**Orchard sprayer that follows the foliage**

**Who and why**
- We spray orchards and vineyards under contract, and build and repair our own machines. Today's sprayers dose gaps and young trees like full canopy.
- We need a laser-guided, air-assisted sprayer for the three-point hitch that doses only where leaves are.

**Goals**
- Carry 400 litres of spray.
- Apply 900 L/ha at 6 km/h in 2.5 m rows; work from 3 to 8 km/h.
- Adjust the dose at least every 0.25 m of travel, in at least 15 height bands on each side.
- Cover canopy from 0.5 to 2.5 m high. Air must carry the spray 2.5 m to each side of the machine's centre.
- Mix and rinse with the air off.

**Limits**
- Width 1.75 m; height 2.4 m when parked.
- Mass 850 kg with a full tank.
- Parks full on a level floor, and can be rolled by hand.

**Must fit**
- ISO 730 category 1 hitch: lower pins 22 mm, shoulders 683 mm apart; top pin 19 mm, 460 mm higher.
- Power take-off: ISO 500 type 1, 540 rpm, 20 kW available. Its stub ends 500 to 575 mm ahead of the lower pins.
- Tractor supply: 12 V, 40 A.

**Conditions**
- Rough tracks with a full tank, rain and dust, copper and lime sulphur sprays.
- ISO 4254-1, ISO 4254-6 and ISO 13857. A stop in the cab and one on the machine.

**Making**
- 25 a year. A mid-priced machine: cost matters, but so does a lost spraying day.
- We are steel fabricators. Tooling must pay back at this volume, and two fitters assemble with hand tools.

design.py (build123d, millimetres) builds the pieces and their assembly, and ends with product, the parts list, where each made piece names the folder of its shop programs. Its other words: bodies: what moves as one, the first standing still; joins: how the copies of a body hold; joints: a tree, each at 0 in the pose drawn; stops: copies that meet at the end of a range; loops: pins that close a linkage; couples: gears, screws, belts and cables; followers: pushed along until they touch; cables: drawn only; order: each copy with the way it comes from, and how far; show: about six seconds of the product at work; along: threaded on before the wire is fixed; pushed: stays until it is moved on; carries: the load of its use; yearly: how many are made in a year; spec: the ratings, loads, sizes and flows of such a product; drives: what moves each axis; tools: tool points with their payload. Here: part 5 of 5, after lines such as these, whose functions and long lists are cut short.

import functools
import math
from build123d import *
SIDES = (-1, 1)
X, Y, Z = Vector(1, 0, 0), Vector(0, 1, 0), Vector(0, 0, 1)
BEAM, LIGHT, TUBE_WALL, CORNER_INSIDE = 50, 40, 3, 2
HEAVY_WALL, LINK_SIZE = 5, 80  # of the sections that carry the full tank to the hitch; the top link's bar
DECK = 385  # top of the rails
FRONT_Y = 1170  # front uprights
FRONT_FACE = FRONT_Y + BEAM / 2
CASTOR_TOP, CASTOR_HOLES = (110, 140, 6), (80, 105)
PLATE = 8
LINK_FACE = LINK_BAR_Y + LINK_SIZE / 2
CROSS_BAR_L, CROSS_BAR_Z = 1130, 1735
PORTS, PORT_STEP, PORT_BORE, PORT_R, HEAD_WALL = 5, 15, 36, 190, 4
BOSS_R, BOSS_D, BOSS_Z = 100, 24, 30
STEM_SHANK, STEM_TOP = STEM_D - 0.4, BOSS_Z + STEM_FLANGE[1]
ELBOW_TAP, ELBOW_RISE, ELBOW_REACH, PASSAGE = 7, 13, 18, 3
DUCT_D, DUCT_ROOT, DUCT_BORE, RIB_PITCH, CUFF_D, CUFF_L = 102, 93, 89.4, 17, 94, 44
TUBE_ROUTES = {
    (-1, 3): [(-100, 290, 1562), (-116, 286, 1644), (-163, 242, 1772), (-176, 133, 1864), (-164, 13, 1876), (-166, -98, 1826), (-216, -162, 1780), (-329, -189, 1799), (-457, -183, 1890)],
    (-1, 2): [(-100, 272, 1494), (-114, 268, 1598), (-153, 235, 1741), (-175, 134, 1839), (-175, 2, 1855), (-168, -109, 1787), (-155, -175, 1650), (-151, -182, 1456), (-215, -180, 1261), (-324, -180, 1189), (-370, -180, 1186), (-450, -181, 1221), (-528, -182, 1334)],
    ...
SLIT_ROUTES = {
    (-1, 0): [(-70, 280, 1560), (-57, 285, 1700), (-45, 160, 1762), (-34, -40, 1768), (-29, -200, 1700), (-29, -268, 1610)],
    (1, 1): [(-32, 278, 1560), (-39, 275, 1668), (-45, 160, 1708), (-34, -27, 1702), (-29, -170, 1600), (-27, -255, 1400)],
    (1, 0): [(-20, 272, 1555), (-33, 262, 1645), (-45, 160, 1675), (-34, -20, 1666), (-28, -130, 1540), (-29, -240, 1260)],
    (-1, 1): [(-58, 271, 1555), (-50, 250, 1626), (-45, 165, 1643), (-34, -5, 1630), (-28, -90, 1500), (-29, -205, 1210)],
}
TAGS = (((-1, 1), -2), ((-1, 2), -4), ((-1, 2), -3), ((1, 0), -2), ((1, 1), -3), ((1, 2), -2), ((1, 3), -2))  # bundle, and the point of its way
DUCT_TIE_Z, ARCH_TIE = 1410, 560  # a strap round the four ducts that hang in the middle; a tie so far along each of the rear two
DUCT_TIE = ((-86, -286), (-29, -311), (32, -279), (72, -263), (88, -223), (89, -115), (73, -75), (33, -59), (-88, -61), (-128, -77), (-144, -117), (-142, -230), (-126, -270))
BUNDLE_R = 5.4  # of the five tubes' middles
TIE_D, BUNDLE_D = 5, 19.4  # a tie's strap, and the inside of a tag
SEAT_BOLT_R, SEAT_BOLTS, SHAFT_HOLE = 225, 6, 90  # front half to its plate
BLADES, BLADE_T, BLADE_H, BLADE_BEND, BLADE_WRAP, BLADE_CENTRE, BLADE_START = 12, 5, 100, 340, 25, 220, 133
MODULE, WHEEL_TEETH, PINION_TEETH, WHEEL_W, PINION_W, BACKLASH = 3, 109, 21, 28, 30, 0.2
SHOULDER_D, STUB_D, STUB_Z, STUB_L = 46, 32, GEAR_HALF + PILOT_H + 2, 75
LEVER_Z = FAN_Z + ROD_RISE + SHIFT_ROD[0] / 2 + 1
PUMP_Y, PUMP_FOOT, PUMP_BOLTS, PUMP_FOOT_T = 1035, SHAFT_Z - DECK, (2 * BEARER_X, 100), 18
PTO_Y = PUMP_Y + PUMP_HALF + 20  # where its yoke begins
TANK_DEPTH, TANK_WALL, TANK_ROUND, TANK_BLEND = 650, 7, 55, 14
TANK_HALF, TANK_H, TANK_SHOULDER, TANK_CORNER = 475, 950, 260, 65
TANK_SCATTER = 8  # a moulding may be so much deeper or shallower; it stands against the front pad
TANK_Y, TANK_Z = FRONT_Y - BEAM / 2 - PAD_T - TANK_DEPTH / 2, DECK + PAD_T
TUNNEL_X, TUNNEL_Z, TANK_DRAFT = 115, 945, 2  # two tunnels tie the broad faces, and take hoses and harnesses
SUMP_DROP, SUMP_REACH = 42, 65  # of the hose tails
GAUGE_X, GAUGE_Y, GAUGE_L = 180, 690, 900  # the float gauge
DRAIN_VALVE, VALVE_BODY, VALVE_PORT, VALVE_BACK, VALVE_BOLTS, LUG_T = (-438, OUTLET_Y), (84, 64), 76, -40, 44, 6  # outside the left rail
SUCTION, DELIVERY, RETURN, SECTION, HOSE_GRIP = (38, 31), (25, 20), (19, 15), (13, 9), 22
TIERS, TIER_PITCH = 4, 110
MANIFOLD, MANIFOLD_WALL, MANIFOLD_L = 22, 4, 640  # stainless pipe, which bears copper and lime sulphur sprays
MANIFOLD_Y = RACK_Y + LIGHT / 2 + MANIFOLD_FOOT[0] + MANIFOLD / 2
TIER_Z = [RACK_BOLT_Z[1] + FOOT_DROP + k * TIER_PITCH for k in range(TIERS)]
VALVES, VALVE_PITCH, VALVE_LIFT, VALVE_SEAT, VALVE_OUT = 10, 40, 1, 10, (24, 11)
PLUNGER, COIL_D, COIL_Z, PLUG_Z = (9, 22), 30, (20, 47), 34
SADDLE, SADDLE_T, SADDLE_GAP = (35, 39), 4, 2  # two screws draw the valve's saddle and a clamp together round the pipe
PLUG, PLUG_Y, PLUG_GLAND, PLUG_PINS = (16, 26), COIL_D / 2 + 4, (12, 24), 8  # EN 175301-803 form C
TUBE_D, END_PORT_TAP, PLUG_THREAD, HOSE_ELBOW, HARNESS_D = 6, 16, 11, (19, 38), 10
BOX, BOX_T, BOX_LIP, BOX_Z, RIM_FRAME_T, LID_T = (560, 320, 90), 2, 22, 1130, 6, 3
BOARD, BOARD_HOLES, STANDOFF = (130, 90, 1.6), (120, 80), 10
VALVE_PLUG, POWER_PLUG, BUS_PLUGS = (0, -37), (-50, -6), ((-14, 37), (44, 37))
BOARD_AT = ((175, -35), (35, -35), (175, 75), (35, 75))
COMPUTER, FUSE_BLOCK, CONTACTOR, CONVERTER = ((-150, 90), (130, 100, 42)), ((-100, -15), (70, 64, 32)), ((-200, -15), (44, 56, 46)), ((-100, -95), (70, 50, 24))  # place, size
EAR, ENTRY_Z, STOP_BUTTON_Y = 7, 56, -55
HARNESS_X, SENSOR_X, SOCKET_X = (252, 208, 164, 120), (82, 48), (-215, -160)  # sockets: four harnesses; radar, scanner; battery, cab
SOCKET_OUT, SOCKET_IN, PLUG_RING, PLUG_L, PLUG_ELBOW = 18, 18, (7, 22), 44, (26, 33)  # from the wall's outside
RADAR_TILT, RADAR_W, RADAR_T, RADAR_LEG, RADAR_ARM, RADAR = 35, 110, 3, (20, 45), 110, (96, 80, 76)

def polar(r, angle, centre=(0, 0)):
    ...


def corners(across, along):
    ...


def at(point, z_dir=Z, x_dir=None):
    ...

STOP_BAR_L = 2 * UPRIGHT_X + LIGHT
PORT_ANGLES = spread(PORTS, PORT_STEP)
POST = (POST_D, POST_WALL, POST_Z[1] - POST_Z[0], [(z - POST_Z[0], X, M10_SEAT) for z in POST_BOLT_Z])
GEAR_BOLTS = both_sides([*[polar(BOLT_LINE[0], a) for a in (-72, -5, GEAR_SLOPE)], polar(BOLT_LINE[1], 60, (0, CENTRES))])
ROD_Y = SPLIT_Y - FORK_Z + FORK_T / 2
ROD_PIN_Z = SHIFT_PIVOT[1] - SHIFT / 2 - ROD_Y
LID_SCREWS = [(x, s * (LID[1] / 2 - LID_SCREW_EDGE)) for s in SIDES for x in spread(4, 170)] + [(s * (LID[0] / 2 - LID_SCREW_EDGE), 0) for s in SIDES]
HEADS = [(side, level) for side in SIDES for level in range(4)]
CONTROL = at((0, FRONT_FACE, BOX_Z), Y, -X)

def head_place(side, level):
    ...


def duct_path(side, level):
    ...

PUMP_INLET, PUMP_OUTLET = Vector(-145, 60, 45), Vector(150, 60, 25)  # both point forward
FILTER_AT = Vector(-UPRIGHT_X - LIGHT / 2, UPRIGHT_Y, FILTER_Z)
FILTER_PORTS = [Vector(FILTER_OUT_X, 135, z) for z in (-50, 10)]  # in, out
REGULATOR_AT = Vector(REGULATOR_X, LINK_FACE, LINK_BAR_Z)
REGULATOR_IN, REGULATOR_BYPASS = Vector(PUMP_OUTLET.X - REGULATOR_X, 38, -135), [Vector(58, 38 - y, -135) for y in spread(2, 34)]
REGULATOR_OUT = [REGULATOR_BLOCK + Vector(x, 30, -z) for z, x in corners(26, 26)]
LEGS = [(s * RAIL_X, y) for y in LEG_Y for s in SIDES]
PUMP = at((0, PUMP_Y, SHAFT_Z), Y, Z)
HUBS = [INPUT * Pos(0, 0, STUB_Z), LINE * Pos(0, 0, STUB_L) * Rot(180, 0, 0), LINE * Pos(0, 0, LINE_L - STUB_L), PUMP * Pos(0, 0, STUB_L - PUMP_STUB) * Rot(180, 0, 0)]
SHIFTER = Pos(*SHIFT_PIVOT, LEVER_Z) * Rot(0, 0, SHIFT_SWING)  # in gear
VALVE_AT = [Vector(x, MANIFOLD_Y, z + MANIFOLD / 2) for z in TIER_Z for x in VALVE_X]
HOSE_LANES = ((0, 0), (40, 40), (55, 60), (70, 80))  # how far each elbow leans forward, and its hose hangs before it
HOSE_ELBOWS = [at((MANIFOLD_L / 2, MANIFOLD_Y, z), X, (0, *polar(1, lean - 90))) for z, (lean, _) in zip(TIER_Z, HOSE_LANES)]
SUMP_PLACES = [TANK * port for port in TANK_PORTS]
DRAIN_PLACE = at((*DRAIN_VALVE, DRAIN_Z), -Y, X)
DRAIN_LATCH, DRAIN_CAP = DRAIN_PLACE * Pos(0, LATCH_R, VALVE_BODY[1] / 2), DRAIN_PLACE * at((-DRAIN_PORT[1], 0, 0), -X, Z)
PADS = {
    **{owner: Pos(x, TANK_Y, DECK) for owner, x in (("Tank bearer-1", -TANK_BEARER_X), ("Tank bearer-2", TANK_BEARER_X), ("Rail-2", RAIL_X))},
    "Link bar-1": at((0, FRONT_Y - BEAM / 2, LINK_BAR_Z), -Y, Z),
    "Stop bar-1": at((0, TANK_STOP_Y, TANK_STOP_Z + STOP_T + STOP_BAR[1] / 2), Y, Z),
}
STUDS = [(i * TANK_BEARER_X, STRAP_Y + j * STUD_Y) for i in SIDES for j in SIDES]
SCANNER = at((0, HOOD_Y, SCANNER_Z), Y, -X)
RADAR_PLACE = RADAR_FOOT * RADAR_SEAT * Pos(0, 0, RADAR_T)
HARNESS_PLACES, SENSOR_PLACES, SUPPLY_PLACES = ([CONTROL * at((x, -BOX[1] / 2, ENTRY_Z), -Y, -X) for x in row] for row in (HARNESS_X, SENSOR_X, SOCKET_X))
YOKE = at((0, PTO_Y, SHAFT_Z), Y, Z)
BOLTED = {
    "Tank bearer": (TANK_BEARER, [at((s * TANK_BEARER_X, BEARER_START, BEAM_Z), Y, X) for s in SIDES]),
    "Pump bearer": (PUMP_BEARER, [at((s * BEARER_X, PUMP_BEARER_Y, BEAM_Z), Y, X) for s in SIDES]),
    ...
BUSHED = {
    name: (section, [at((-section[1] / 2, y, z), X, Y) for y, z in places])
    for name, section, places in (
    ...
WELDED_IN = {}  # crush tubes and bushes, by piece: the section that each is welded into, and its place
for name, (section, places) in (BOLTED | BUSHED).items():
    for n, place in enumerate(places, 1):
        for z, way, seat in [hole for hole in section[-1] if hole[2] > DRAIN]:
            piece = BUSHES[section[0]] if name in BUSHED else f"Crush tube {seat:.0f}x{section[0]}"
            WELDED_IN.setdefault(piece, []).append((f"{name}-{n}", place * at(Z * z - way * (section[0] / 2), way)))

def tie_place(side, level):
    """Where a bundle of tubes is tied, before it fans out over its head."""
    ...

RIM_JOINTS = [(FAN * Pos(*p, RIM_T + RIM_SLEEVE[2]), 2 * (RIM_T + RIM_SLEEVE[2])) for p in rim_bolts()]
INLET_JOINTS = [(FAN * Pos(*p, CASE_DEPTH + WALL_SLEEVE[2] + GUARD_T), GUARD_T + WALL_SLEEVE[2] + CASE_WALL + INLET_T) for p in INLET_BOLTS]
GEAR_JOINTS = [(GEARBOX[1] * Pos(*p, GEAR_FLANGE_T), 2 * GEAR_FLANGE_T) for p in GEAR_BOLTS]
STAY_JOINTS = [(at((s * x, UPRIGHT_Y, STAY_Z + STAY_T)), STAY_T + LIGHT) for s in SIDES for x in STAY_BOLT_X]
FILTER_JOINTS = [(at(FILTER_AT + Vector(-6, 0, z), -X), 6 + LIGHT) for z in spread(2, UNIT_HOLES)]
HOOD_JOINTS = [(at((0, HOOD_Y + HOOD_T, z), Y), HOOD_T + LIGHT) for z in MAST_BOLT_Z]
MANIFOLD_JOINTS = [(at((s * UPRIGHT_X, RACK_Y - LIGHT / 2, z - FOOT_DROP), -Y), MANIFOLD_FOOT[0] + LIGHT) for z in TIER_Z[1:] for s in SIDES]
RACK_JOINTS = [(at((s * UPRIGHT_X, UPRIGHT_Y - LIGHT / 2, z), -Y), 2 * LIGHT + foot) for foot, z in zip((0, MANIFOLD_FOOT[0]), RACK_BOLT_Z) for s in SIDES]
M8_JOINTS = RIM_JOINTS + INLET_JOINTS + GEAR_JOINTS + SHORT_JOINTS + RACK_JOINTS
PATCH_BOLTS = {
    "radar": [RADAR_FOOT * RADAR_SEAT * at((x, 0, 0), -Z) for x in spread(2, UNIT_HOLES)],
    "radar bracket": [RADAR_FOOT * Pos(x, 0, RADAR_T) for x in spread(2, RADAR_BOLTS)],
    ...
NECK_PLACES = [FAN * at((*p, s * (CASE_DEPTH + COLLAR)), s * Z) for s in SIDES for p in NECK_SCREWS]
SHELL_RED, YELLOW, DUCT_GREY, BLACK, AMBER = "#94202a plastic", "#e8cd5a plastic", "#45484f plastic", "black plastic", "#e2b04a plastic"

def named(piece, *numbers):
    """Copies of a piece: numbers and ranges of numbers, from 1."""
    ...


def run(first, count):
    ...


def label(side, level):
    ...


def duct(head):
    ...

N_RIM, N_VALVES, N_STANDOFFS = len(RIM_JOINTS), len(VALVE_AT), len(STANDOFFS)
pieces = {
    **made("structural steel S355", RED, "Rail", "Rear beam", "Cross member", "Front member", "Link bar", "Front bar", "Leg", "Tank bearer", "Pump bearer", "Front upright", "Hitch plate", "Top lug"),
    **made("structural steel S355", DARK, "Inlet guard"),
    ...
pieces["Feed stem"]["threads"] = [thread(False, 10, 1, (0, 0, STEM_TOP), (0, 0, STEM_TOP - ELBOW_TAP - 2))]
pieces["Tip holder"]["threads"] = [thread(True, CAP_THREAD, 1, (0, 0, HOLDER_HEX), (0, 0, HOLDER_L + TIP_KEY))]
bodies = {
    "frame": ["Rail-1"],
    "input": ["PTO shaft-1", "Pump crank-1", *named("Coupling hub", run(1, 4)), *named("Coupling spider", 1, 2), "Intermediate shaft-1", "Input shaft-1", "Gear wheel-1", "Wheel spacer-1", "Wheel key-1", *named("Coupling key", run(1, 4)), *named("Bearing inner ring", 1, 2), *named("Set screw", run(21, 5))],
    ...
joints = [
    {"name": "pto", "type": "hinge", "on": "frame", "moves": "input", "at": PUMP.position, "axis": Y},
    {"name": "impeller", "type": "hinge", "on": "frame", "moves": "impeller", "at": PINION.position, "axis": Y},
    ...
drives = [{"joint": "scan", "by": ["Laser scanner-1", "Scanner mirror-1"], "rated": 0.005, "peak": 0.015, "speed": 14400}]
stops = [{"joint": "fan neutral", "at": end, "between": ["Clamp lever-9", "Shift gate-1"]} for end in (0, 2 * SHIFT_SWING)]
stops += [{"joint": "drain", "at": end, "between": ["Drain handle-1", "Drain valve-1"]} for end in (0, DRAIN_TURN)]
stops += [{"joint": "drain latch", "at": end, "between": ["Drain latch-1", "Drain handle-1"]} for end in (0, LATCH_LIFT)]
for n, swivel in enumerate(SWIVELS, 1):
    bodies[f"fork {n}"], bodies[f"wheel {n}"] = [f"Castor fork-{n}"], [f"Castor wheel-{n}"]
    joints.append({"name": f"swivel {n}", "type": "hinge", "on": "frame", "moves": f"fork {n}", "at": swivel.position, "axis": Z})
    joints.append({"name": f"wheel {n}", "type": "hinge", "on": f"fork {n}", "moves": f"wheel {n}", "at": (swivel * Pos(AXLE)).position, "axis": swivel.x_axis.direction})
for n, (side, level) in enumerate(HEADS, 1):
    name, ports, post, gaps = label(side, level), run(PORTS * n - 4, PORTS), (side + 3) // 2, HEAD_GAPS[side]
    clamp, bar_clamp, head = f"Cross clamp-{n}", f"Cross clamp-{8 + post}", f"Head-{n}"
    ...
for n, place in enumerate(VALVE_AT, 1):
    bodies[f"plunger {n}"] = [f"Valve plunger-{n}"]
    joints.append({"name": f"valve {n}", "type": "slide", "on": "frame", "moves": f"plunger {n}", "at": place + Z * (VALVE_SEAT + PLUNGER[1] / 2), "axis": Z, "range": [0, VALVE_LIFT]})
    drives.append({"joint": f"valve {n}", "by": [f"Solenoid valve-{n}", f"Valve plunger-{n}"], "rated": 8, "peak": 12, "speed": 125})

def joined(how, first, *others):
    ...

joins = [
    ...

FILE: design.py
    ["Front bar-2", "Mast-1", "weld"],
    ["Blower upright-2", "Shift gate-1", "weld"],
    ["Rail-1", "Valve lug-1", "weld"],
    ["Front upright-2", "Wash plate-1", "weld"],
    *[[section, f"{piece}-{n}", "weld"] for piece, tubes in WELDED_IN.items() for n, (section, _) in enumerate(tubes, 1)],
    *[[f"Head arm-{n}", f"Arm eye-{n}", "weld"] for n in run(1, 8)],
    *[[f"Tank strap-{(n + 1) // 2}", f"Strap stud-{n}", "weld"] for n in run(1, 4)],
    # TIG welds of the manifolds, of the control box and of the impeller
    *[[f"Manifold-{(n + 1) // 2}", f"Manifold foot-{n}", "weld"] for n in run(1, 2 * TIERS)],
    *joined("weld", "Control box-1", *named("Box end", 1, 2), "Box rim-1"),
    *joined("weld", "Box rim-1", *named("Box end", 1, 2)),
    *joined("weld", "Impeller disc-1", "Impeller hub-1", *named("Impeller blade", run(1, BLADES))),
    *joined("weld", "Impeller shroud-1", *named("Impeller blade", run(1, BLADES))),
    # Spin and hot-plate welds of the tank's fittings
    *joined("weld", "Tank-1", *named("Sump boss", run(1, len(SUMP_PLACES))), "Level gauge-1", "Filler ring-1"),
    *[[f"Tube cap 50-{n}", tube, "press"] for n, tube in enumerate([*named("Rail", 1, 2), *named("Pump bearer", 1, 2)], 1)],
    *[[f"Upright cap-{n}", f"Front upright-{n}", "press"] for n in (1, 2)],
    *[[f"Tube cap 40-{n}", tube, "press"] for n, tube in enumerate([*named("Post carrier", 1, 2), "Mast-1", *named("Stop arm", 1, 2)], 1)],
    *[[f"Post cap-{n}", f"Post-{n}", "press"] for n in (1, 2)],
    *joined("press", "Cross bar-1", *named("Bar cap", 1, 2)),
    *[[f"Head arm-{n}", f"Bar cap-{n + 2}", "press"] for n in run(1, 8)],
    *[[owner, f"Tank pad-{n}", "glue"] for n, owner in enumerate(PADS, 1)],
    ["Box rim-1", "Lid gasket-1", "glue"],
    *joined("crimp", "Distributor-1", *named("Rivet nut", run(1, len(NECK_PLACES)))),
    ["Basket-1", "Filler ring-1", "rests"],
    *joined("press", "Input shaft-1", "Gear wheel-1", "Wheel key-1", "Coupling key-1", *named("Bearing inner ring", 1, 2)),
    *joined("press", "Pinion shaft-1", "Hub key-1", "Feather key-1", "Bearing inner ring-3", "Front bearing inner ring-1"),

    *joined("press", "Intermediate shaft-1", *named("Coupling key", 2, 3)),
    ["Pump crank-1", "Coupling key-4", "press"],
    *joined("press", "Gearbox half-1", "Dowel-1", "End cap-1", "Shaft seal-2", "Small end cap-1"),
    *joined("press", "Gearbox half-2", "Dowel-2", "End cap-2", "Shaft seal-1", "Rod guide-1", "Rod seal-1"),
    ["Shift rod-1", "Shift pin-1", "press"],
    *[join for n in run(1, N_VALVES) for join in joined("clamp", f"Manifold-{(n - 1) // VALVES + 1}", f"Solenoid valve-{n}", f"Valve clamp-{n}")],
    *[[f"Head-{(n - 1) // PORTS + 1}", f"Feed stem-{n}", "press"] for n in run(1, N_VALVES)],
    *[[f"Feed stem-{n}", f"Tip holder-{n}", "glue"] for n in run(1, N_VALVES)],  # anaerobic retaining compound, which seals the nose too
    *[[f"Head-{n}", f"Stop pin-{n}", "press"] for n in run(1, 8)],
    *[join for n, head in enumerate(HEADS, 1) for join in joined("clamp", duct(head), "Distributor-1", f"Band clamp-{n + 8}")],
    *[join for n in run(1, 8) for join in joined("clamp", f"Duct cuff-{n}", f"Head-{n}", f"Band clamp-{n}")],
    *joined("press", "Control box-1", *named("Standoff", run(1, N_STANDOFFS))),
]


def route(d, finish, start, points, end, last="frame"):
    """A cable that leaves its first point along start and reaches its last along end. Points given as a second list ride on the body last."""
    fixed, riding = points if isinstance(points, tuple) else (points, [])
    way = [Vector(p) for p in (*fixed, *riding)]
    heading = [Vector(start), *[(b - a).normalized() + (c - b).normalized() for a, b, c in zip(way, way[1:], way[2:])], Vector(end)]
    return {"d": d, "finish": finish, "through": [["frame" if k < len(fixed) else last, p, h.normalized()] for k, (p, h) in enumerate(zip(way, heading))]}


def feed_tube(side, level, port):
    """From a valve, in its bundle, to the elbow of one port. The lowest tier of valves serves the lowest heads."""
    head, strand = head_place(side, level), (port - 2) * side
    valve = VALVE_AT[VALVES * level + (port if side < 0 else VALVES - 1 - port)] + Vector(0, -VALVE_OUT[0], VALVE_OUT[1])
    flat = [Vector(p) for p in SLIT_ROUTES.get((side, level), [])]
    line = [*flat, *map(Vector, TUBE_ROUTES[side, level]), tie_place(side, level).position]
    lead = [valve + Y * 8, valve - Y * 6, *[valve + Vector(0, -38 - 6 * (TIERS - 1 - level), z) for z in (45, 100)[: 1 + bool(flat)]]]
    bundle = []
    for before, here, after in zip([lead[-1], *line], line, [*line[1:], head.position]):
        along = (after - before).normalized()
        if len(bundle) < len(flat):
            bundle.append(here + along.cross(X).normalized() * (TUBE_D + 0.2) * strand)
        else:
            across = along.cross(Vector(0.05, 1, 0)).normalized()
            bundle.append(here + (across * math.sin(strand * math.tau / PORTS) + along.cross(across) * math.cos(strand * math.tau / PORTS)) * BUNDLE_R)
    elbow = head * Rot(0, 0, PORT_ANGLES[port]) * Pos(BOSS_R, 0, STEM_TOP + ELBOW_RISE)
    fan = [(head * Pos(25, 9 * (port - 2) - side * 5, 62)).position, *[(elbow * Pos(x, 0, 0)).position for x in (-ELBOW_REACH - 2, -8)]]
    finish = "#e6e0c4 plastic" if (side, level) == (1, 3) else AMBER
    return route(TUBE_D, finish, -Y, ([*lead, *bundle[:-1]], [bundle[-1], *fan]), elbow.x_axis.direction, f"head {label(side, level)}")


def hoop(place, r, d, finish, body="frame"):
    """A tie or a clamp, which lies round the Z of its place."""
    points = [(place * Pos(*polar(r, angle))).position for angle in range(0, 361, 60)]
    return route(d, finish, place.y_axis.direction, ([], points), place.y_axis.direction, body)


def tie(side, level):
    """A cable tie round a bundle of feed tubes."""
    return hoop(tie_place(side, level), BUNDLE_R + (TUBE_D + TIE_D) / 2, TIE_D, BLACK, f"head {label(side, level)}")


def arch_tie(head):
    path = duct_path(*head)
    share = ARCH_TIE / path.length
    return hoop(at(path @ share, path % share), DUCT_D / 2 + 1.5, 3, BLACK)


def laid(d, finish, *points):
    """A cable that runs straight between its corners, and round them at three diameters."""
    line = [Vector(p) for p in points]
    ways = [(b - a).normalized() for a, b in zip(line, line[1:])]
    through = [(line[0], ways[0])]
    for corner, before, after in zip(line[1:], ways, ways[1:]):
        half = math.radians(before.get_angle(after) / 2)
        if half > 0.01:
            reach, cut = 3 * d * math.tan(half), 3 * d * (1 / math.cos(half) - 1)
            through += [(corner - before * reach, before), (corner + (after - before).normalized() * cut, (before + after).normalized()), (corner + after * reach, after)]
    return {"d": d, "finish": finish, "through": [["frame", *point] for point in (*through, (line[-1], ways[-1]))]}


def lashing(*points):
    """A cable tie through its corners."""
    closing = Vector(points[1]) - Vector(points[-1])
    return route(3, BLACK, closing, [*points, points[0]], closing)


def bar_tie(x, y, z, half, cable):
    """Round a bar that runs along X, and a cable that lies before it."""
    upper = [(half + cable, 0), (half, half), (7 - half, half + 1), (1 - half, half - 1), (-half - 1, half - 7), (-half - 1, half - 14)]
    return lashing(*[(x, y + u, z + v) for u, v in (*upper, *[(u, -v) for u, v in upper[:0:-1]])])


def trunk_tie(x, z):
    """Round a manifold and its harness."""
    pipe = [polar(MANIFOLD / 2 + 2, angle, (MANIFOLD_Y, z)) for angle in (75, 145, 215, 285)]
    return lashing(*[(x, *p) for p in (*pipe, *[polar(HARNESS_D / 2 + 1.5, angle, (TRUNK_Y, z)) for angle in (-75, 0, 75)])])


def hose(tail, *points):
    """A hose that is pushed over two tails, whose mouths are its first and last points, with a wire clamp on each."""
    d, line = round(1.12 * tail[0] + 4), [Vector(p) for p in points]
    ends = [(mouth, (inner - mouth).normalized()) for mouth, inner in (line[:2], line[:-3:-1])]
    first, last = (mouth - way * HOSE_GRIP for mouth, way in ends)
    return [laid(d, "black rubber", first, *line[1:-1], last), *[hoop(at(mouth - way * (HOSE_GRIP / 2), way), d / 2 + 1.5, 3, "stainless steel") for mouth, way in ends]]


def in_box(*points):
    return [(CONTROL * Pos(p)).position for p in points]


def inside_socket(x):
    return (x, SOCKET_IN - BOX[1] / 2, ENTRY_Z)


def terminal(unit, u, v):
    return (unit[0][0] + u, unit[0][1] + v, STANDOFF + unit[1][2])


def on_board(n, plug):
    return (BOARD_AT[n][0] + plug[0], BOARD_AT[n][1] + plug[1], STANDOFF + BOARD[2] + 6)


def link(d, finish, start, end, height, leaves=Y):
    """A lead that arches from one terminal in the box to another."""
    middle = (Vector(start) + Vector(end)) / 2
    return route(d, finish, leaves, in_box(start, (middle.X, middle.Y, height), end), -Y)


def pressure_hose(tier):
    """From the regulator over the link bar, through the tank's right tunnel, and up beside the rack."""
    out, elbow, (dz, dx) = REGULATOR_AT + REGULATOR_OUT[tier] + Y * 24, HOSE_ELBOWS[tier], corners(20, 20)[tier]
    (lean, lane), x, z, apex = HOSE_LANES[tier], TUNNEL_X + dx, TUNNEL_Z + dz, out.Y + 72 + dz
    mouth, bend = ((elbow * Pos(reach, 0, HOSE_ELBOW[0])).position for reach in (HOSE_ELBOW[1], lane / math.sin(math.radians(lean)) if lean else 60))
    return hose(SECTION, out, (out.X, apex, out.Z), (out.X, apex, z - 65), (x, LINK_FACE, z), (x, bend.Y, z), (bend.X, bend.Y, z), bend, mouth)


def return_hose(bypass, agitator):
    """From the regulator down before the frame, back under the cross member, and out to an agitator."""
    mouth, bend = ((agitator * Pos(-reach, 0, -SUMP_DROP)).position for reach in (SUMP_REACH, SUMP_REACH + 80))
    return hose(RETURN, bypass, *[(x, y, RETURN_Z) for x, y in ((bypass.X, bypass.Y), (bend.X, bypass.Y), (bend.X, PUMP_Y))], bend, mouth)


def harness(tier):
    """Ten leads join a trunk, which runs along its manifold, down beside the rack and through the tank's left tunnel to its plug. The socket's own lead goes on to a board."""
    (dz, dx), level, socket = corners(12, 12)[tier], TIER_Z[tier], TIERS - 1 - tier
    x, z, lane = -TUNNEL_X - dx, TUNNEL_Z + dz, TRUNK_Y + (HARNESS_D + 1) * tier
    plug, board = (HARNESS_PLACES[socket] * Pos(0, *PLUG_ELBOW)).position, on_board(BOARD_ORDER[socket], VALVE_PLUG)
    slack = [(u, lane, v) for u, v in HARNESS_LOOPS.get(tier, [(HARNESS_DROP, level)])]
    trunk = [*[(s * TRUNK_TIE, TRUNK_Y, level) for s in (1.05, -1.05)], *slack, (HARNESS_DROP, lane, z), (x, lane, z), (x, FRONT_Y - BEAM / 2 + 2 * tier, z), plug - Y * 32, plug]
    glands = [p + Vector(0, PLUG_Y + PLUG[1] / 2, PLUG_Z - PLUG_GLAND[1]) for p in VALVE_AT[VALVES * tier :][:VALVES]]
    return [
        laid(HARNESS_D, "black rubber", *trunk),
        *[route(4, "black rubber", -Z, [p, (p.X - 25, TRUNK_Y, level)], -X) for p in glands],
        route(HARNESS_D, "black rubber", Z, in_box(inside_socket(HARNESS_X[socket]), ((board[0] + HARNESS_X[socket]) / 2, board[1] - 36, 56), board), (0, -1, 0.5)),
    ]


TRUNK_Y, TRUNK_TIE, HARNESS_DROP, RISER_TIE_Z = MANIFOLD_Y + (SADDLE[1] + HARNESS_D) / 2, 215, -338, 1050
HARNESS_LOOPS = {2: [(-490, TIER_Z[2]), (-510, 1290), (-460, 1210), (HARNESS_DROP, 1240)], 3: [(-420, TIER_Z[3]), (-530, 1330), (-480, 1195), (HARNESS_DROP, 1225)]}
RISER_TIE = ((278, 260), (300, 259), (322, 260), (351, 355), (351, 437), (333, 447), (278, 344), (277, 302))
OUTLET_MOUTH = (SUMP_PLACES[0] * Pos(-SUMP_REACH, 0, -SUMP_DROP)).position
DRAIN_IN, DRAIN_OUT = (DRAIN_PLACE.position + way * VALVE_PORT for way in (X, Z))
REGULATOR_FEED, *BYPASSES = (REGULATOR_AT + port - Z * 34 for port in (REGULATOR_IN, *REGULATOR_BYPASS))
FILTER_IN, FILTER_OUT = (FILTER_AT + port + Y * 30 for port in FILTER_PORTS)
PUMP_IN, PUMP_OUT = PUMP.position + PUMP_INLET + Y * 35, PUMP.position + PUMP_OUTLET + Y * 30
RADAR_PLUG, SCANNER_PLUG = (place.position - Z * PLUG_L for place in SENSOR_PLACES)
SUCTION_Y, RETURN_Z = 1272, DECK - BEAM - 14  # through the left hitch plate's window; under the cross member
LEAD_X, LEAD_Y, LINK_LEAD_Y = -302, FRONT_FACE + 4, LINK_FACE + 4  # where the scanner's lead is tied to the front bars and the link bar
RADAR_LEAD = (RADAR_PLACE * Pos(0, RADAR[1] / 2 - 1, 25)).position
SCANNER_LEAD = SCANNER.position + Vector(0, 25, -30)
BATTERY, CAB = map(inside_socket, SOCKET_X)
STOP_CONTACT = (36 - BOX[0] / 2, STOP_BUTTON_Y, ENTRY_Z)
BOARD_ORDER = (2, 0, 3, 1)

# Supply: the tractor's battery, 12 V and 32 A at most, comes in at the battery socket and goes to the fuse block (40 A).
#   The lead to that socket, with its fuse at the battery, and the cab's screen and switch box come with the machine and stay on the tractor.
# Coil rail, 12 V 28 A: fuse block, contactor, four 10 A fuses, a twin lead to each driver board.
#   Each board switches ten valves of 0.7 A through one harness.
# Logic rail, 12 V 3 A: a 5 A fuse, the converter, the computer. The computer feeds and reads the scanner with its
#   mirror motor (Ethernet) and the radar (pulses), talks to the boards (RS-485), and to the cab through its socket.
#   The bus cable's fourth core carries this rail to the boards' controllers, so that they answer while the contactor is open.
# Stop: the contactor's coil is fed in one loop from the fuse block, through the button on the box, out by the cab socket through the stop
#   button of the driver's switch box and back, and through the computer's watchdog relay, which opens if it or a board falls silent.
#   Either button, a pulled cab plug or the watchdog drops the coil rail, and all valves spring shut.
# Liquid: sump, drain valve, suction filter, pump, regulator, four manifolds, forty valves, feed tubes, tips. What the tips don't take
#   goes back through the two agitators.
cables = [
    *[feed_tube(side, level, port) for side, level in HEADS for port in range(PORTS)],
    *hose(SUCTION, OUTLET_MOUTH, DRAIN_IN),
    *hose(SUCTION, DRAIN_OUT, (*DRAIN_VALVE, FILTER_IN.Z), FILTER_IN),
    *hose(SUCTION, FILTER_OUT, FILTER_OUT + Y * 300, *[(x, SUCTION_Y, PUMP_IN.Z) for x in (FILTER_OUT.X, PUMP_IN.X)], PUMP_IN),
    *hose(DELIVERY, PUMP_OUT, (PUMP_OUT.X, REGULATOR_FEED.Y, PUMP_OUT.Z), REGULATOR_FEED),
    *[cable for ends in zip(BYPASSES, SUMP_PLACES[1:]) for cable in return_hose(*ends)],
    *[cable for tier in range(TIERS) for cable in (*pressure_hose(tier), *harness(tier))],
    laid(7, "black rubber", RADAR_LEAD, RADAR_LEAD + RADAR_PLACE.y_axis.direction * 30, (LEAD_X, LEAD_Y + 12, 600), (LEAD_X, LINK_LEAD_Y + 12, 855), RADAR_PLUG - Z * 70, RADAR_PLUG),
    laid(7, "black rubber", SCANNER_LEAD, SCANNER_LEAD - Z * 140, (-60, LEAD_Y + 8, 1296), (LEAD_X, LEAD_Y, 1296), (LEAD_X, LEAD_Y, 985), (LEAD_X, LINK_LEAD_Y, 930), (LEAD_X, LINK_LEAD_Y, 825), SCANNER_PLUG - Z * 100, SCANNER_PLUG),
    route(7, "black rubber", Z, in_box(inside_socket(SENSOR_X[0]), (55, -95, 72), (-60, 40, 74), terminal(COMPUTER, 51, -20)), -Y),
    route(7, "black rubber", Z, in_box(inside_socket(SENSOR_X[1]), (15, -90, 76), (-50, 70, 78), terminal(COMPUTER, 43, 20)), -Y),
    route(5.5, "red rubber", Z, in_box((BATTERY[0] - 4, *BATTERY[1:]), (-180, -80, 70), terminal(FUSE_BLOCK, -24, -20)), -Y),
    route(5.5, "black rubber", Z, in_box((BATTERY[0] + 4, *BATTERY[1:]), (-160, -90, 72), terminal(FUSE_BLOCK, -10, -24)), -Y),
    route(7, "black rubber", Z, in_box(CAB, (-146, -60, 83), terminal(COMPUTER, -21, -30)), -Y),
    link(5.5, "red rubber", terminal(FUSE_BLOCK, -24, 5), terminal(CONTACTOR, 8, 5), 80),
    link(5.5, "red rubber", terminal(CONTACTOR, 8, 20), terminal(FUSE_BLOCK, -24, 22), 80),
    link(2, "black rubber", terminal(CONTACTOR, -12, -8), terminal(FUSE_BLOCK, -14, -10), 74),
    route(2, "red rubber", X * -1, in_box((STOP_CONTACT[0], STOP_BUTTON_Y + 4, ENTRY_Z), (-170, -44, 60), terminal(FUSE_BLOCK, -28, -8)), -Y),
    route(2, "red rubber", X * -1, in_box((STOP_CONTACT[0], STOP_BUTTON_Y - 4, ENTRY_Z), (-190, -85, 44), (CAB[0] - 8, *CAB[1:])), -Z),
    route(2, "red rubber", Z, in_box((CAB[0], CAB[1], ENTRY_Z + 8), (-162, -60, 86), terminal(COMPUTER, -37, -40)), -Y),
    link(2, "red rubber", terminal(COMPUTER, -53, -40), terminal(CONTACTOR, -12, 12), 74),
    link(5, "black rubber", terminal(FUSE_BLOCK, 8, -24), terminal(CONVERTER, 4, -8), 70),
    link(5, "black rubber", terminal(CONVERTER, -20, 0), terminal(COMPUTER, 11, -30), 82),
    *[link(6.5, "black rubber", terminal(FUSE_BLOCK, 24, 22 - 14 * n), on_board(n, POWER_PLUG), (70, 52, 64, 54)[n]) for n in range(TIERS)],
    link(4, "grey rubber", terminal(COMPUTER, 51, 40), on_board(3, BUS_PLUGS[0]), 76),
    *[link(4, "grey rubber", on_board(a, BUS_PLUGS[p]), on_board(b, BUS_PLUGS[q]), 50) for a, p, b, q in ((3, 1, 2, 0), (2, 1, 0, 1), (0, 0, 1, 1))],
    *[tie(*head) for head in HEADS],
    *[arch_tie((side, 1)) for side in SIDES],
    *[lashing(*[(side * x, y, RISER_TIE_Z) for x, y in RISER_TIE]) for side in SIDES],
    *[trunk_tie(side * TRUNK_TIE, z) for z in TIER_Z for side in SIDES],
    *[bar_tie(LEAD_X, place.position.Y, place.position.Z, size / 2 + 0.5, 9) for name, size in (("Link bar", LINK_SIZE), ("Front bar", BEAM)) for place in BUSHED[name][1]],
    route(4, "zinc steel", -Z, [YOKE.position + Vector(0, 265, -33), (0, PTO_Y + 200, 430), (0, FRONT_Y, DECK)], -Z),  # the chain that keeps the PTO guard from turning
    route(3, "stainless steel", -Z, [DRAIN_CAP.position + Vector(-9, 0, -5), DRAIN_CAP.position + Vector(30, 0, -75), DRAIN_PLACE.position + Vector(-20, 0, -36)], Z),  # the drain cap's chain
    route(TIE_D, BLACK, X, [(*p, DUCT_TIE_Z) for p in (*DUCT_TIE, DUCT_TIE[0])], X),
]


def put(names, way=None, travel=0):
    return {"put": [names] if isinstance(names, str) else names, **({"from": way, "travel": travel} if way else {})}


def each(names, way, travel):
    return [put(name, way, travel) for name in names]


def steer(name, *moves):
    """A copy that is brought in round a corner: the moves lead from its place outward."""
    return {"put": [name], "path": list(moves)}


def group(name, *steps):
    return {"group": name, "steps": list(steps)}


def both(piece, first, travel, inward=False):
    """A left and a right copy, each from its own side."""
    return [put(f"{piece}-{first + k}", X * (-s if inward else s), travel) for k, s in enumerate(SIDES)]


def crush_steps(section):
    return [put(f"{piece}-{n}", place.z_axis.direction, BEAM + 5) for piece, tubes in WELDED_IN.items() for n, (owner, place) in enumerate(tubes, 1) if owner == section]


def sleeved(piece, way, travel):
    """Each copy of a section gets its crush tubes or bushes aside, and is then put in."""
    sections = named(piece, run(1, len((BOLTED | BUSHED)[piece][1])))
    return [step for name in sections for step in (group(name.lower(), put(name), *crush_steps(name)), put(f"@{name.lower()}", way, travel))]


def m8_nuts(bolted):
    return [f"Lock nut M8-{n}" for n, joint in enumerate(M8_JOINTS, 1) if any(joint is j for j in bolted)]


def patch_bolts(use, travel=20):
    uses = [name for name, places in PATCH_BOLTS.items() for _ in places]
    return put([f"Bolt M8x16, nylon patch-{n}" for n, name in enumerate(uses, 1) if name == use], PATCH_BOLTS[use][0].z_axis.direction, travel)


def hub_steps(n):
    return [put(f"Coupling key-{n}", Z, 15), put(f"Coupling hub-{n}", HUBS[n - 1].z_axis.direction, STUB_L + 5), put(f"Set screw-{20 + n}", HUBS[n - 1].y_axis.direction, 30)]


def bearing(n, way, travel):
    return put([f"Bearing inner ring-{n}", f"Bearing outer ring-{n}"], way, travel)


def manifold_steps(tier):
    valves = run(VALVES * tier + 1, VALVES)
    return [
        group(
            f"manifold {tier + 1}",
            put(f"Manifold-{tier + 1}"),
            put(named("Manifold foot", run(2 * tier + 1, 2)), -Y, 20),
            put(f"Screw plug-{tier + 6}", -X, 20),
            put(f"Hose elbow-{tier + 1}", X, 20),
            *[put([f"Solenoid valve-{n}", f"Valve plunger-{n}"], Z, 15) for n in valves],
            put(named("Valve clamp", valves), -Z, 20),
            put(named("Valve screw", run(2 * VALVES * tier + 1, 2 * VALVES)), Z, 65),
            put(named("Valve plug", valves), Y, 15),
        ),
        put(f"@manifold {tier + 1}", Y, 100),
    ]


def post_steps(side):
    post = (side + 3) // 2
    first = 4 * post - 3
    threaded = [*named("Cross clamp", first, first + 1), f"Post stay-{post}", *named("Cross clamp", first + 2, 8 + post, first + 3)]
    return [
        group(f"post {post}", put(f"Post-{post}"), *crush_steps(f"Post-{post}"), *each(threaded, Z, POST[2]), put(named("Set screw", *[2 * n - 1 for n in (*run(first, 4), 8 + post)]), X, 25), put(f"Post cap-{post}", Z, 15)),
        put(f"@post {post}", side * X, 300),
        put(named("Bolt M10x90", 2 * post - 1, 2 * post), side * X, 100),
        put(named("Lock nut M10", 2 * post - 1, 2 * post), -side * X, 30),
    ]


def head_steps(n, side, level):
    place, first = head_place(side, level), PORTS * n - 4
    ports = [(first + k, (place * Rot(0, 0, angle)).x_axis.direction) for k, angle in enumerate(PORT_ANGLES)]
    return [
        group(f"arm {n}", put(f"Head arm-{n}"), put(f"Arm eye-{n}", -Y, 20)),
        put(f"@arm {n}", side * X, 260),
        put(f"Set screw-{2 * n}", Z, 25),
        put(f"Bar cap-{n + 2}", -side * X, 10),
        group(
            f"head {n}",
            put(f"Head-{n}"),
            put(f"Stop pin-{n}", Y, 20),
            put(named("Feed stem", run(first, PORTS)), -Y, 45),
            *[put(f"{piece}-{k}", way, travel) for k, way in ports for piece, travel in (("Tip holder", 95), ("Tip gasket", 30), ("Spray tip", 30), ("Tip cap", 35))],
            put(named("Tube elbow", run(first, PORTS)), -Y, 20),
        ),
        put(f"@head {n}", -Y, 40),
        put(f"Clamp lever-{n}", Y, 30),
    ]


def duct_steps(n, head):
    """A duct is threaded along its way with its two clamps on it, which are then drawn tight over the spigots."""
    return [{"put": [duct(head), f"Duct cuff-{n}"], "in_place": "threaded"}, {"put": named("Band clamp", n, n + len(HEADS)), "along": duct(head)}]


# These steps have no words of their own: the impeller is coated after welding, and then balanced; heads are coated before their stems
# are pressed in; bores, threads and seats are masked; the splits of gearbox and casing get flange sealant,
# and the gearbox 0.45 litres of oil, up to its level plug; elbows go in with thread sealant; each tip drops into its holder's slot,
# and its cap gets 1.5 N m from a 14 mm socket; the straps' nuts get 4 N m; cables are laid before the lid
order = [
    put("Rear beam-1"),
    put(named("Rail", 1, 2), Y, 60),
    put("Cross member-1", Z, 60),
    *both("Hitch plate", 1, 20, inward=True),
    *sleeved("Front member", Y, 300),
    *sleeved("Tank bearer", Z, 60),
    *sleeved("Pump bearer", -Y, 60),
    *sleeved("Post carrier", -Y, 60),
    put(named("Leg", run(1, 4)), -Z, 100),
    put(named("Castor plate", run(1, 4)), -Z, 60),
    *sleeved("Blower upright", Z, 60),
    *sleeved("Blower bar", Z, 60),
    put("Blower plate-1", -Y, 60),
    *sleeved("Stop arm", Y, 60),
    put("Shift gate-1", Y, 60),
    put("Valve lug-1", -X, 20),
    *both("Front upright", 1, 60),
    put("Wash plate-1", X, 60),
    *sleeved("Link bar", Y, 130),
    *sleeved("Front bar", Y, 60),
    *sleeved("Mast", Z, 60),
    put(named("Top lug", 1, 2), Y, 60),
    *each(["Step hanger-1", "Step arm-1"], -Z, 60),
    put(named("Tube cap 50", 1, 2) + named("Tube cap 40", 4, 5), Y, 20),
    put(named("Tube cap 50", 3, 4), -Y, 20),
    put(named("Upright cap", 1, 2) + named("Tube cap 40", run(1, 3)), Z, 20),
    *[put([f"Castor {part}-{n}" for part in ("top", "fork", "wheel")], -Z, 30) for n in run(1, 4)],
    *[steer(f"Bolt M10x16, thread lock-{n}", (0, 0, -17), (2 * u, 2 * v, 0)) for n, (u, v) in enumerate(corners(*CASTOR_HOLES) * len(LEGS), 1)],
    put("Step tread-1", -X, 120),
    put(named("Button screw M8x16, thread lock", run(SEAT_BOLTS + 1, 2)), Z, 25),
    *both("Lower link pin", 1, 50),
    *both("Lock nut M20", 1, 40, inward=True),
    group(
        "gearbox",
        group("input", put("Input shaft-1"), put("Wheel key-1", Z, 15), put("Gear wheel-1", Y, 185), put("Wheel spacer-1", Y, 155), bearing(1, -Y, 25), bearing(2, Y, 115)),
        group(
            "fan shaft",
            put("Pinion shaft-1"),
            bearing(3, -Y, 105),
            put("Feather key-1", Z, 15),
            put("Pinion-1", Y, 105),
            put("Support ring-1", Y, 25),
            put(["Front bearing inner ring-1", "Front bearing outer ring-1"], Y, 25),
        ),
        group("fork", put("Shift rod-1"), put("Shift fork-1", -Y, 10), put("Cap screw M6x16-1", -Y, 20)),
        group("front half", put("Gearbox half-2"), put(["Rod guide-1", "Dowel-2"], -Y, 70)),
        put("Gearbox half-1"),
        put("Dowel-1", Y, 30),
        group("gears", put("@input"), put("@fan shaft", Z, 30), put("@fork", Z, 60)),
        put("@gears", Y, 150),
        put("@front half", Y, 170),
        put(named("Cap screw M8x35", run(1, len(GEAR_BOLTS))), Y, 45),
        put(m8_nuts(GEAR_JOINTS), -Y, 25),
        put(["Shaft seal-1", "End cap-2", "Rod seal-1", *named("Screw plug", 4, 5), "Breather-1"], Y, 95),
        put(["Shaft seal-2", "End cap-1", "Small end cap-1", *named("Screw plug", 1, 2, 3)], -Y, 80),
        put("Hub key-1", Z, 15),
        *hub_steps(1),
        put("Coupling spider-1", Y, 30),
    ),
    put("@gearbox", Y, 150),
    put(named("Washer M10", run(1, 4)), Y, 15),
    put(named("Cap screw M10x160", run(1, 4)), Y, 170),
    put("Shift lever-1", Y, 120),
    put("Pivot washer-1", -Z, 10),
    put("Pivot screw-1", -Z, 30),
    put("Shift pin-1", Z, 30),
    put("Clamp lever-9", Z, 30),
    *sleeved("Rack upright", Y, 50),
    put(named("Bolt M8x100", run(1, 4)) + named("Bolt M8x60", run(9, 6)), -Y, 110),
    *[step for tier in range(TIERS) for step in manifold_steps(tier)],
    *each(m8_nuts(RACK_JOINTS + MANIFOLD_JOINTS), Y, 25),
    {"put": ["Front casing-1"], "path": [(0, -70, 0), (0, 0, 900)]},
    put(named("Wall sleeve", run(1, SEAT_BOLTS)), -Y, 110),
    put(named("Button screw M8x16, thread lock", run(1, SEAT_BOLTS)), -Y, 120),
    group("impeller", put("Impeller disc-1"), put("Impeller hub-1", Y, 50), put(named("Impeller blade", run(1, BLADES)), -Y, 30), put("Impeller shroud-1", -Y, 30)),
    put("@impeller", -Y, 130),
    put("End washer-1", -Y, 110),
    put("Bolt M10x25, thread lock-1", -Y, 130),
    group(
        "rear casing",
        put("Rear casing-1"),
        put("Inlet ring-1", Y, 110),
        put(named("Wall sleeve", run(SEAT_BOLTS + 1, 4)), -Y, 15),
        put("Inlet guard-1", -Y, 15),
        put(named("Button screw M8x25", run(N_RIM + 1, 4)), -Y, 35),
        put(m8_nuts(INLET_JOINTS), Y, 25),
    ),
    {"put": ["@rear casing"], "path": [(0, -65, 0), (0, 0, 950)]},
    *each(named("Rim sleeve", run(1, N_RIM)), Y, 25),
    *each(named("Rim sleeve", run(N_RIM + 1, N_RIM)), -Y, 35),
    *each(named("Button screw M8x25", run(1, N_RIM)), -Y, 35),
    *each(m8_nuts(RIM_JOINTS), Y, 25),
    group("distributor", put("Distributor-1"), put(named("Rivet nut", 1, 2), Y, 20), put(named("Rivet nut", 3, 4), -Y, 20)),
    put("@distributor", Z, 60),
    put(named("Neck sleeve", 1, 2), Y, 15),
    put(named("Neck sleeve", 3, 4), -Y, 15),
    put(named("Neck screw", 1, 2), Y, 25),
    put(named("Neck screw", 3, 4), -Y, 25),
    put("Suction filter-1", -X, 60),
    put(named("Bolt M8x60", 5, 6), -X, 70),
    put(m8_nuts(FILTER_JOINTS), X, 25),
    put(["Drain valve-1", "Drain handle-1", "Drain latch-1"], -Y, 30),
    patch_bolts("drain"),
    put("Drain cap-1", -X, 40),
    group(
        "control box",
        put("Control box-1"),
        *both("Box end", 1, 10, inward=True),
        put("Box rim-1", Y, 10),
        put(named("Standoff", run(1, N_STANDOFFS)), -Y, 15),
        put([*named("Driver board", run(1, TIERS)), "Computer-1", "Fuse block-1", "Contactor-1", "Converter-1"], Y, 90),
        put(named("Cap screw M3x8", run(1, N_STANDOFFS)), Y, 90),
        put(["Battery socket-1", "Cab socket-1"], -Z, 25),
        put(named("Socket nut", 1, 2), Z, 18),
        put(named("Harness socket", run(1, TIERS)) + named("Sensor socket", 1, 2), Z, 25),
        put(named("Socket nut", run(3, TIERS)) + named("Sensor nut", 1, 2), -Z, 25),
        put("Stop button-1", X, 45),
        put("Button nut-1", -X, 36),
        put("Vent plug-1", -X, 20),
        put("Button nut-2", X, 12),
    ),
    put("@control box", Y, 60),
    put(named("Bonded seal", run(1, 4)), Y, 90),
    patch_bolts("box", 90),
    group(
        "tank",
        put("Tank-1"),
        *[put(f"Sump boss-{n}", -place.z_axis.direction, 20) for n, place in enumerate(SUMP_PLACES, 1)],
        put("Filler ring-1", Z, 30),
        put("Level gauge-1", Z, GAUGE_L + 10),
        *[put(name, -place.z_axis.direction, 130) for name, place in zip(["Tank outlet-1", *named("Agitator", 1, 2)], SUMP_PLACES)],
    ),
    *[put(f"Tank pad-{n}", place.z_axis.direction, 20) for n, place in enumerate(list(PADS.values())[:-1], 1)],
    steer("@tank", (0, -TANK_SCATTER, 0), (0, 0, 1400)),
    group("tank stop", put("Stop bar-1"), put(f"Tank pad-{len(PADS)}", Y, 20)),
    steer("@tank stop", (0, -TANK_SCATTER, 0), (-STOP_BAR_L - TANK_HALF, 0, 0)),
    put(named("Washer M10", 5, 6), Z, 15),
    put(named("Bolt M10x65", 1, 2), Z, 70),
    put(named("Lock nut M10", 9, 10), -Z, 25),
    *[step for n in (1, 2) for step in (group(f"strap {n}", put(f"Tank strap-{n}"), put(named("Strap stud", 2 * n - 1, 2 * n), X, 30)), put(f"@strap {n}", Z, 1100))],
    *[steer(f"Lock nut M10-{n}", (0, 0, -120), (math.copysign(400, x), 0, 0)) for n, (x, _) in enumerate(STUDS, 5)],
    put("Basket-1", Z, 220),
    put("Tank lid-1", Z, 30),
    group("drive line", put("Intermediate shaft-1"), *hub_steps(2), *hub_steps(3), put("Coupling spider-2", Y, 30)),
    put("@drive line", Y, 750),
    put("Shaft guard-1", Y, 820),
    put("Shaft guard-2", Y, 420),
    group("pump", put(["Pump case-1", "Pump crank-1"]), *hub_steps(4)),
    {**put("@pump", Y, 380), "aside": {"Shaft guard-2": (0, -130, 0)}},
    put(named("Bolt M10x70, thread lock", run(1, 4)), -Z, 80),
    put("Guard screw-1", X, 20),
    put("Guard screw-2", -Z, 20),
    put("Input shield-1", Y, 100),
    patch_bolts("shield"),
    put("Regulator-1", Y, 60),
    patch_bolts("regulator"),
    put("Wash tank-1", X, 60),
    patch_bolts("wash tank"),
    group("radar", put("Radar bracket-1"), put("Speed radar-1", RADAR_PLACE.z_axis.direction, 30), patch_bolts("radar")),
    put("@radar", Y, 60),
    patch_bolts("radar bracket"),
    put(["PTO shaft-1", "PTO guard-1"], Y, 180),
    put("Set screw-25", YOKE.y_axis.direction, 100),
    put(named("Harness plug", run(1, TIERS)) + named("Sensor plug", 1, 2), -Z, 15),
    *[step for side in SIDES for step in post_steps(side)],
    put(named("Bolt M8x60", run(1, 4)), Z, 70),
    *[steer(name, (0, 0, -140), (0, 90, 0), (math.copysign(400, place.position.X), 0, 0)) for name, (place, _) in zip(m8_nuts(STAY_JOINTS), STAY_JOINTS)],
    put("Cross bar-1", X, CROSS_BAR_L),
    put(named("Set screw", 18, 20), Z, 25),
    *both("Bar cap", 1, 15),
    *[step for n, head in enumerate(HEADS, 1) for step in head_steps(n, *head)],
    *[step for n, head in enumerate(HEADS, 1) for step in duct_steps(n, head)],
    {"put": named("Tag", run(1, len(TAGS))), "in_place": "wound"},
    put("Lid gasket-1", Y, 20),
    put(named("Lid spacer", run(1, len(LID_SCREWS))), Y, 20),
    put("Box lid-1", Y, 20),
    put(named("Lid screw", run(1, len(LID_SCREWS))), Y, 20),
    group("scanner", put("Scanner hood-1"), put(["Laser scanner-1", "Scanner window-1", "Scanner mirror-1"], Y, 60), put(named("Cap screw M3x8", run(N_STANDOFFS + 1, 4)), -Y, 15)),
    put("@scanner", Y, 60),
    put(named("Bolt M8x60", 7, 8), Y, 70),
    put(m8_nuts(HOOD_JOINTS), -Y, 25),
]


def pulse(turns, opened):
    return {"move": {"pto": 180 * turns, "scan": 540 * turns, **{f"valve {n}": VALVE_LIFT * (n in opened) for n in run(1, N_VALVES)}}, "seconds": 0.7, "steady": True}

product = {
    "name": "Laser-guided orchard sprayer",
    "yearly": 25,
    "pieces": pieces,
    "bodies": bodies,
    "joins": joins,
    "joints": joints,
    "stops": stops,
    "couples": [{"follows": "impeller", "drive": "pto", "ratio": -WHEEL_TEETH / PINION_TEETH, "between": ["Pinion-1", "Gear wheel-1"]}],
    "loops": [{"between": ["shift lever", "selector"], "type": "slot", "at": (0, ROD_Y + ROD_PIN_Z, LEVER_Z + PLATE / 2), "axis": Z, "along": SHIFTER.x_axis.direction}],
    "followers": [{"joint": "pinion", "between": ["Pinion-1", "Shift fork-1"], "pushed": True}],
    "drives": drives,
    "tools": [{"on": "Tank-1", "at": (0, TANK_Y - 20, TANK_Z + TANK_WALL), "payload_kg": 400}],
    "carries": [{"on": ["Tank-1"], "newtons": 4000}, {"on": ["Wash tank-1"], "newtons": 150}],
    "cables": cables,
    "order": order,
    "show": [
        {"move": {**{f"aim {label(s, k)}": aim for s in SIDES for k, aim in enumerate((-10, -6, 6, 10))}, **{f"height {label(s, k)}": lift for s in SIDES for k, lift in enumerate((-10, -6, 6, 9))}}, "seconds": 1.3},
        *[pulse(turns, opened) for turns, opened in enumerate((run(1, 20), run(1, 40), run(11, 30), [n for n in run(1, 40) if (n - 1) % VALVES < PORTS], ()), 1)],
        {"move": {f"{axis} {label(*head)}": 0 for axis in ("aim", "height") for head in HEADS}, "seconds": 1.3},
    ],
    "spec": {
        "grams": 304000,
        "volts": 12,
        "watts": 380,
        "use": "vehicle, outdoor",
        "rpm": 2800,
        "loads": [{"joint": "pto", "newton_metres": 265}, *[{"in": name, "bar": 7} for name in named("Manifold", run(1, TIERS))]],
        "flows": [
            {"of": "water", "bar": 2.8, "in": (HOSE_ELBOWS[0] * Pos(HOSE_ELBOW[1] - 2, 0, HOSE_ELBOW[0])).position, "out": VALVE_AT[VALVES - 1] + Vector(0, 2 - VALVE_OUT[0], VALVE_OUT[1]), "open": {f"valve {VALVES}": VALVE_LIFT}, "shut": {f"valve {VALVES}": 0}},
        ],
    },
}
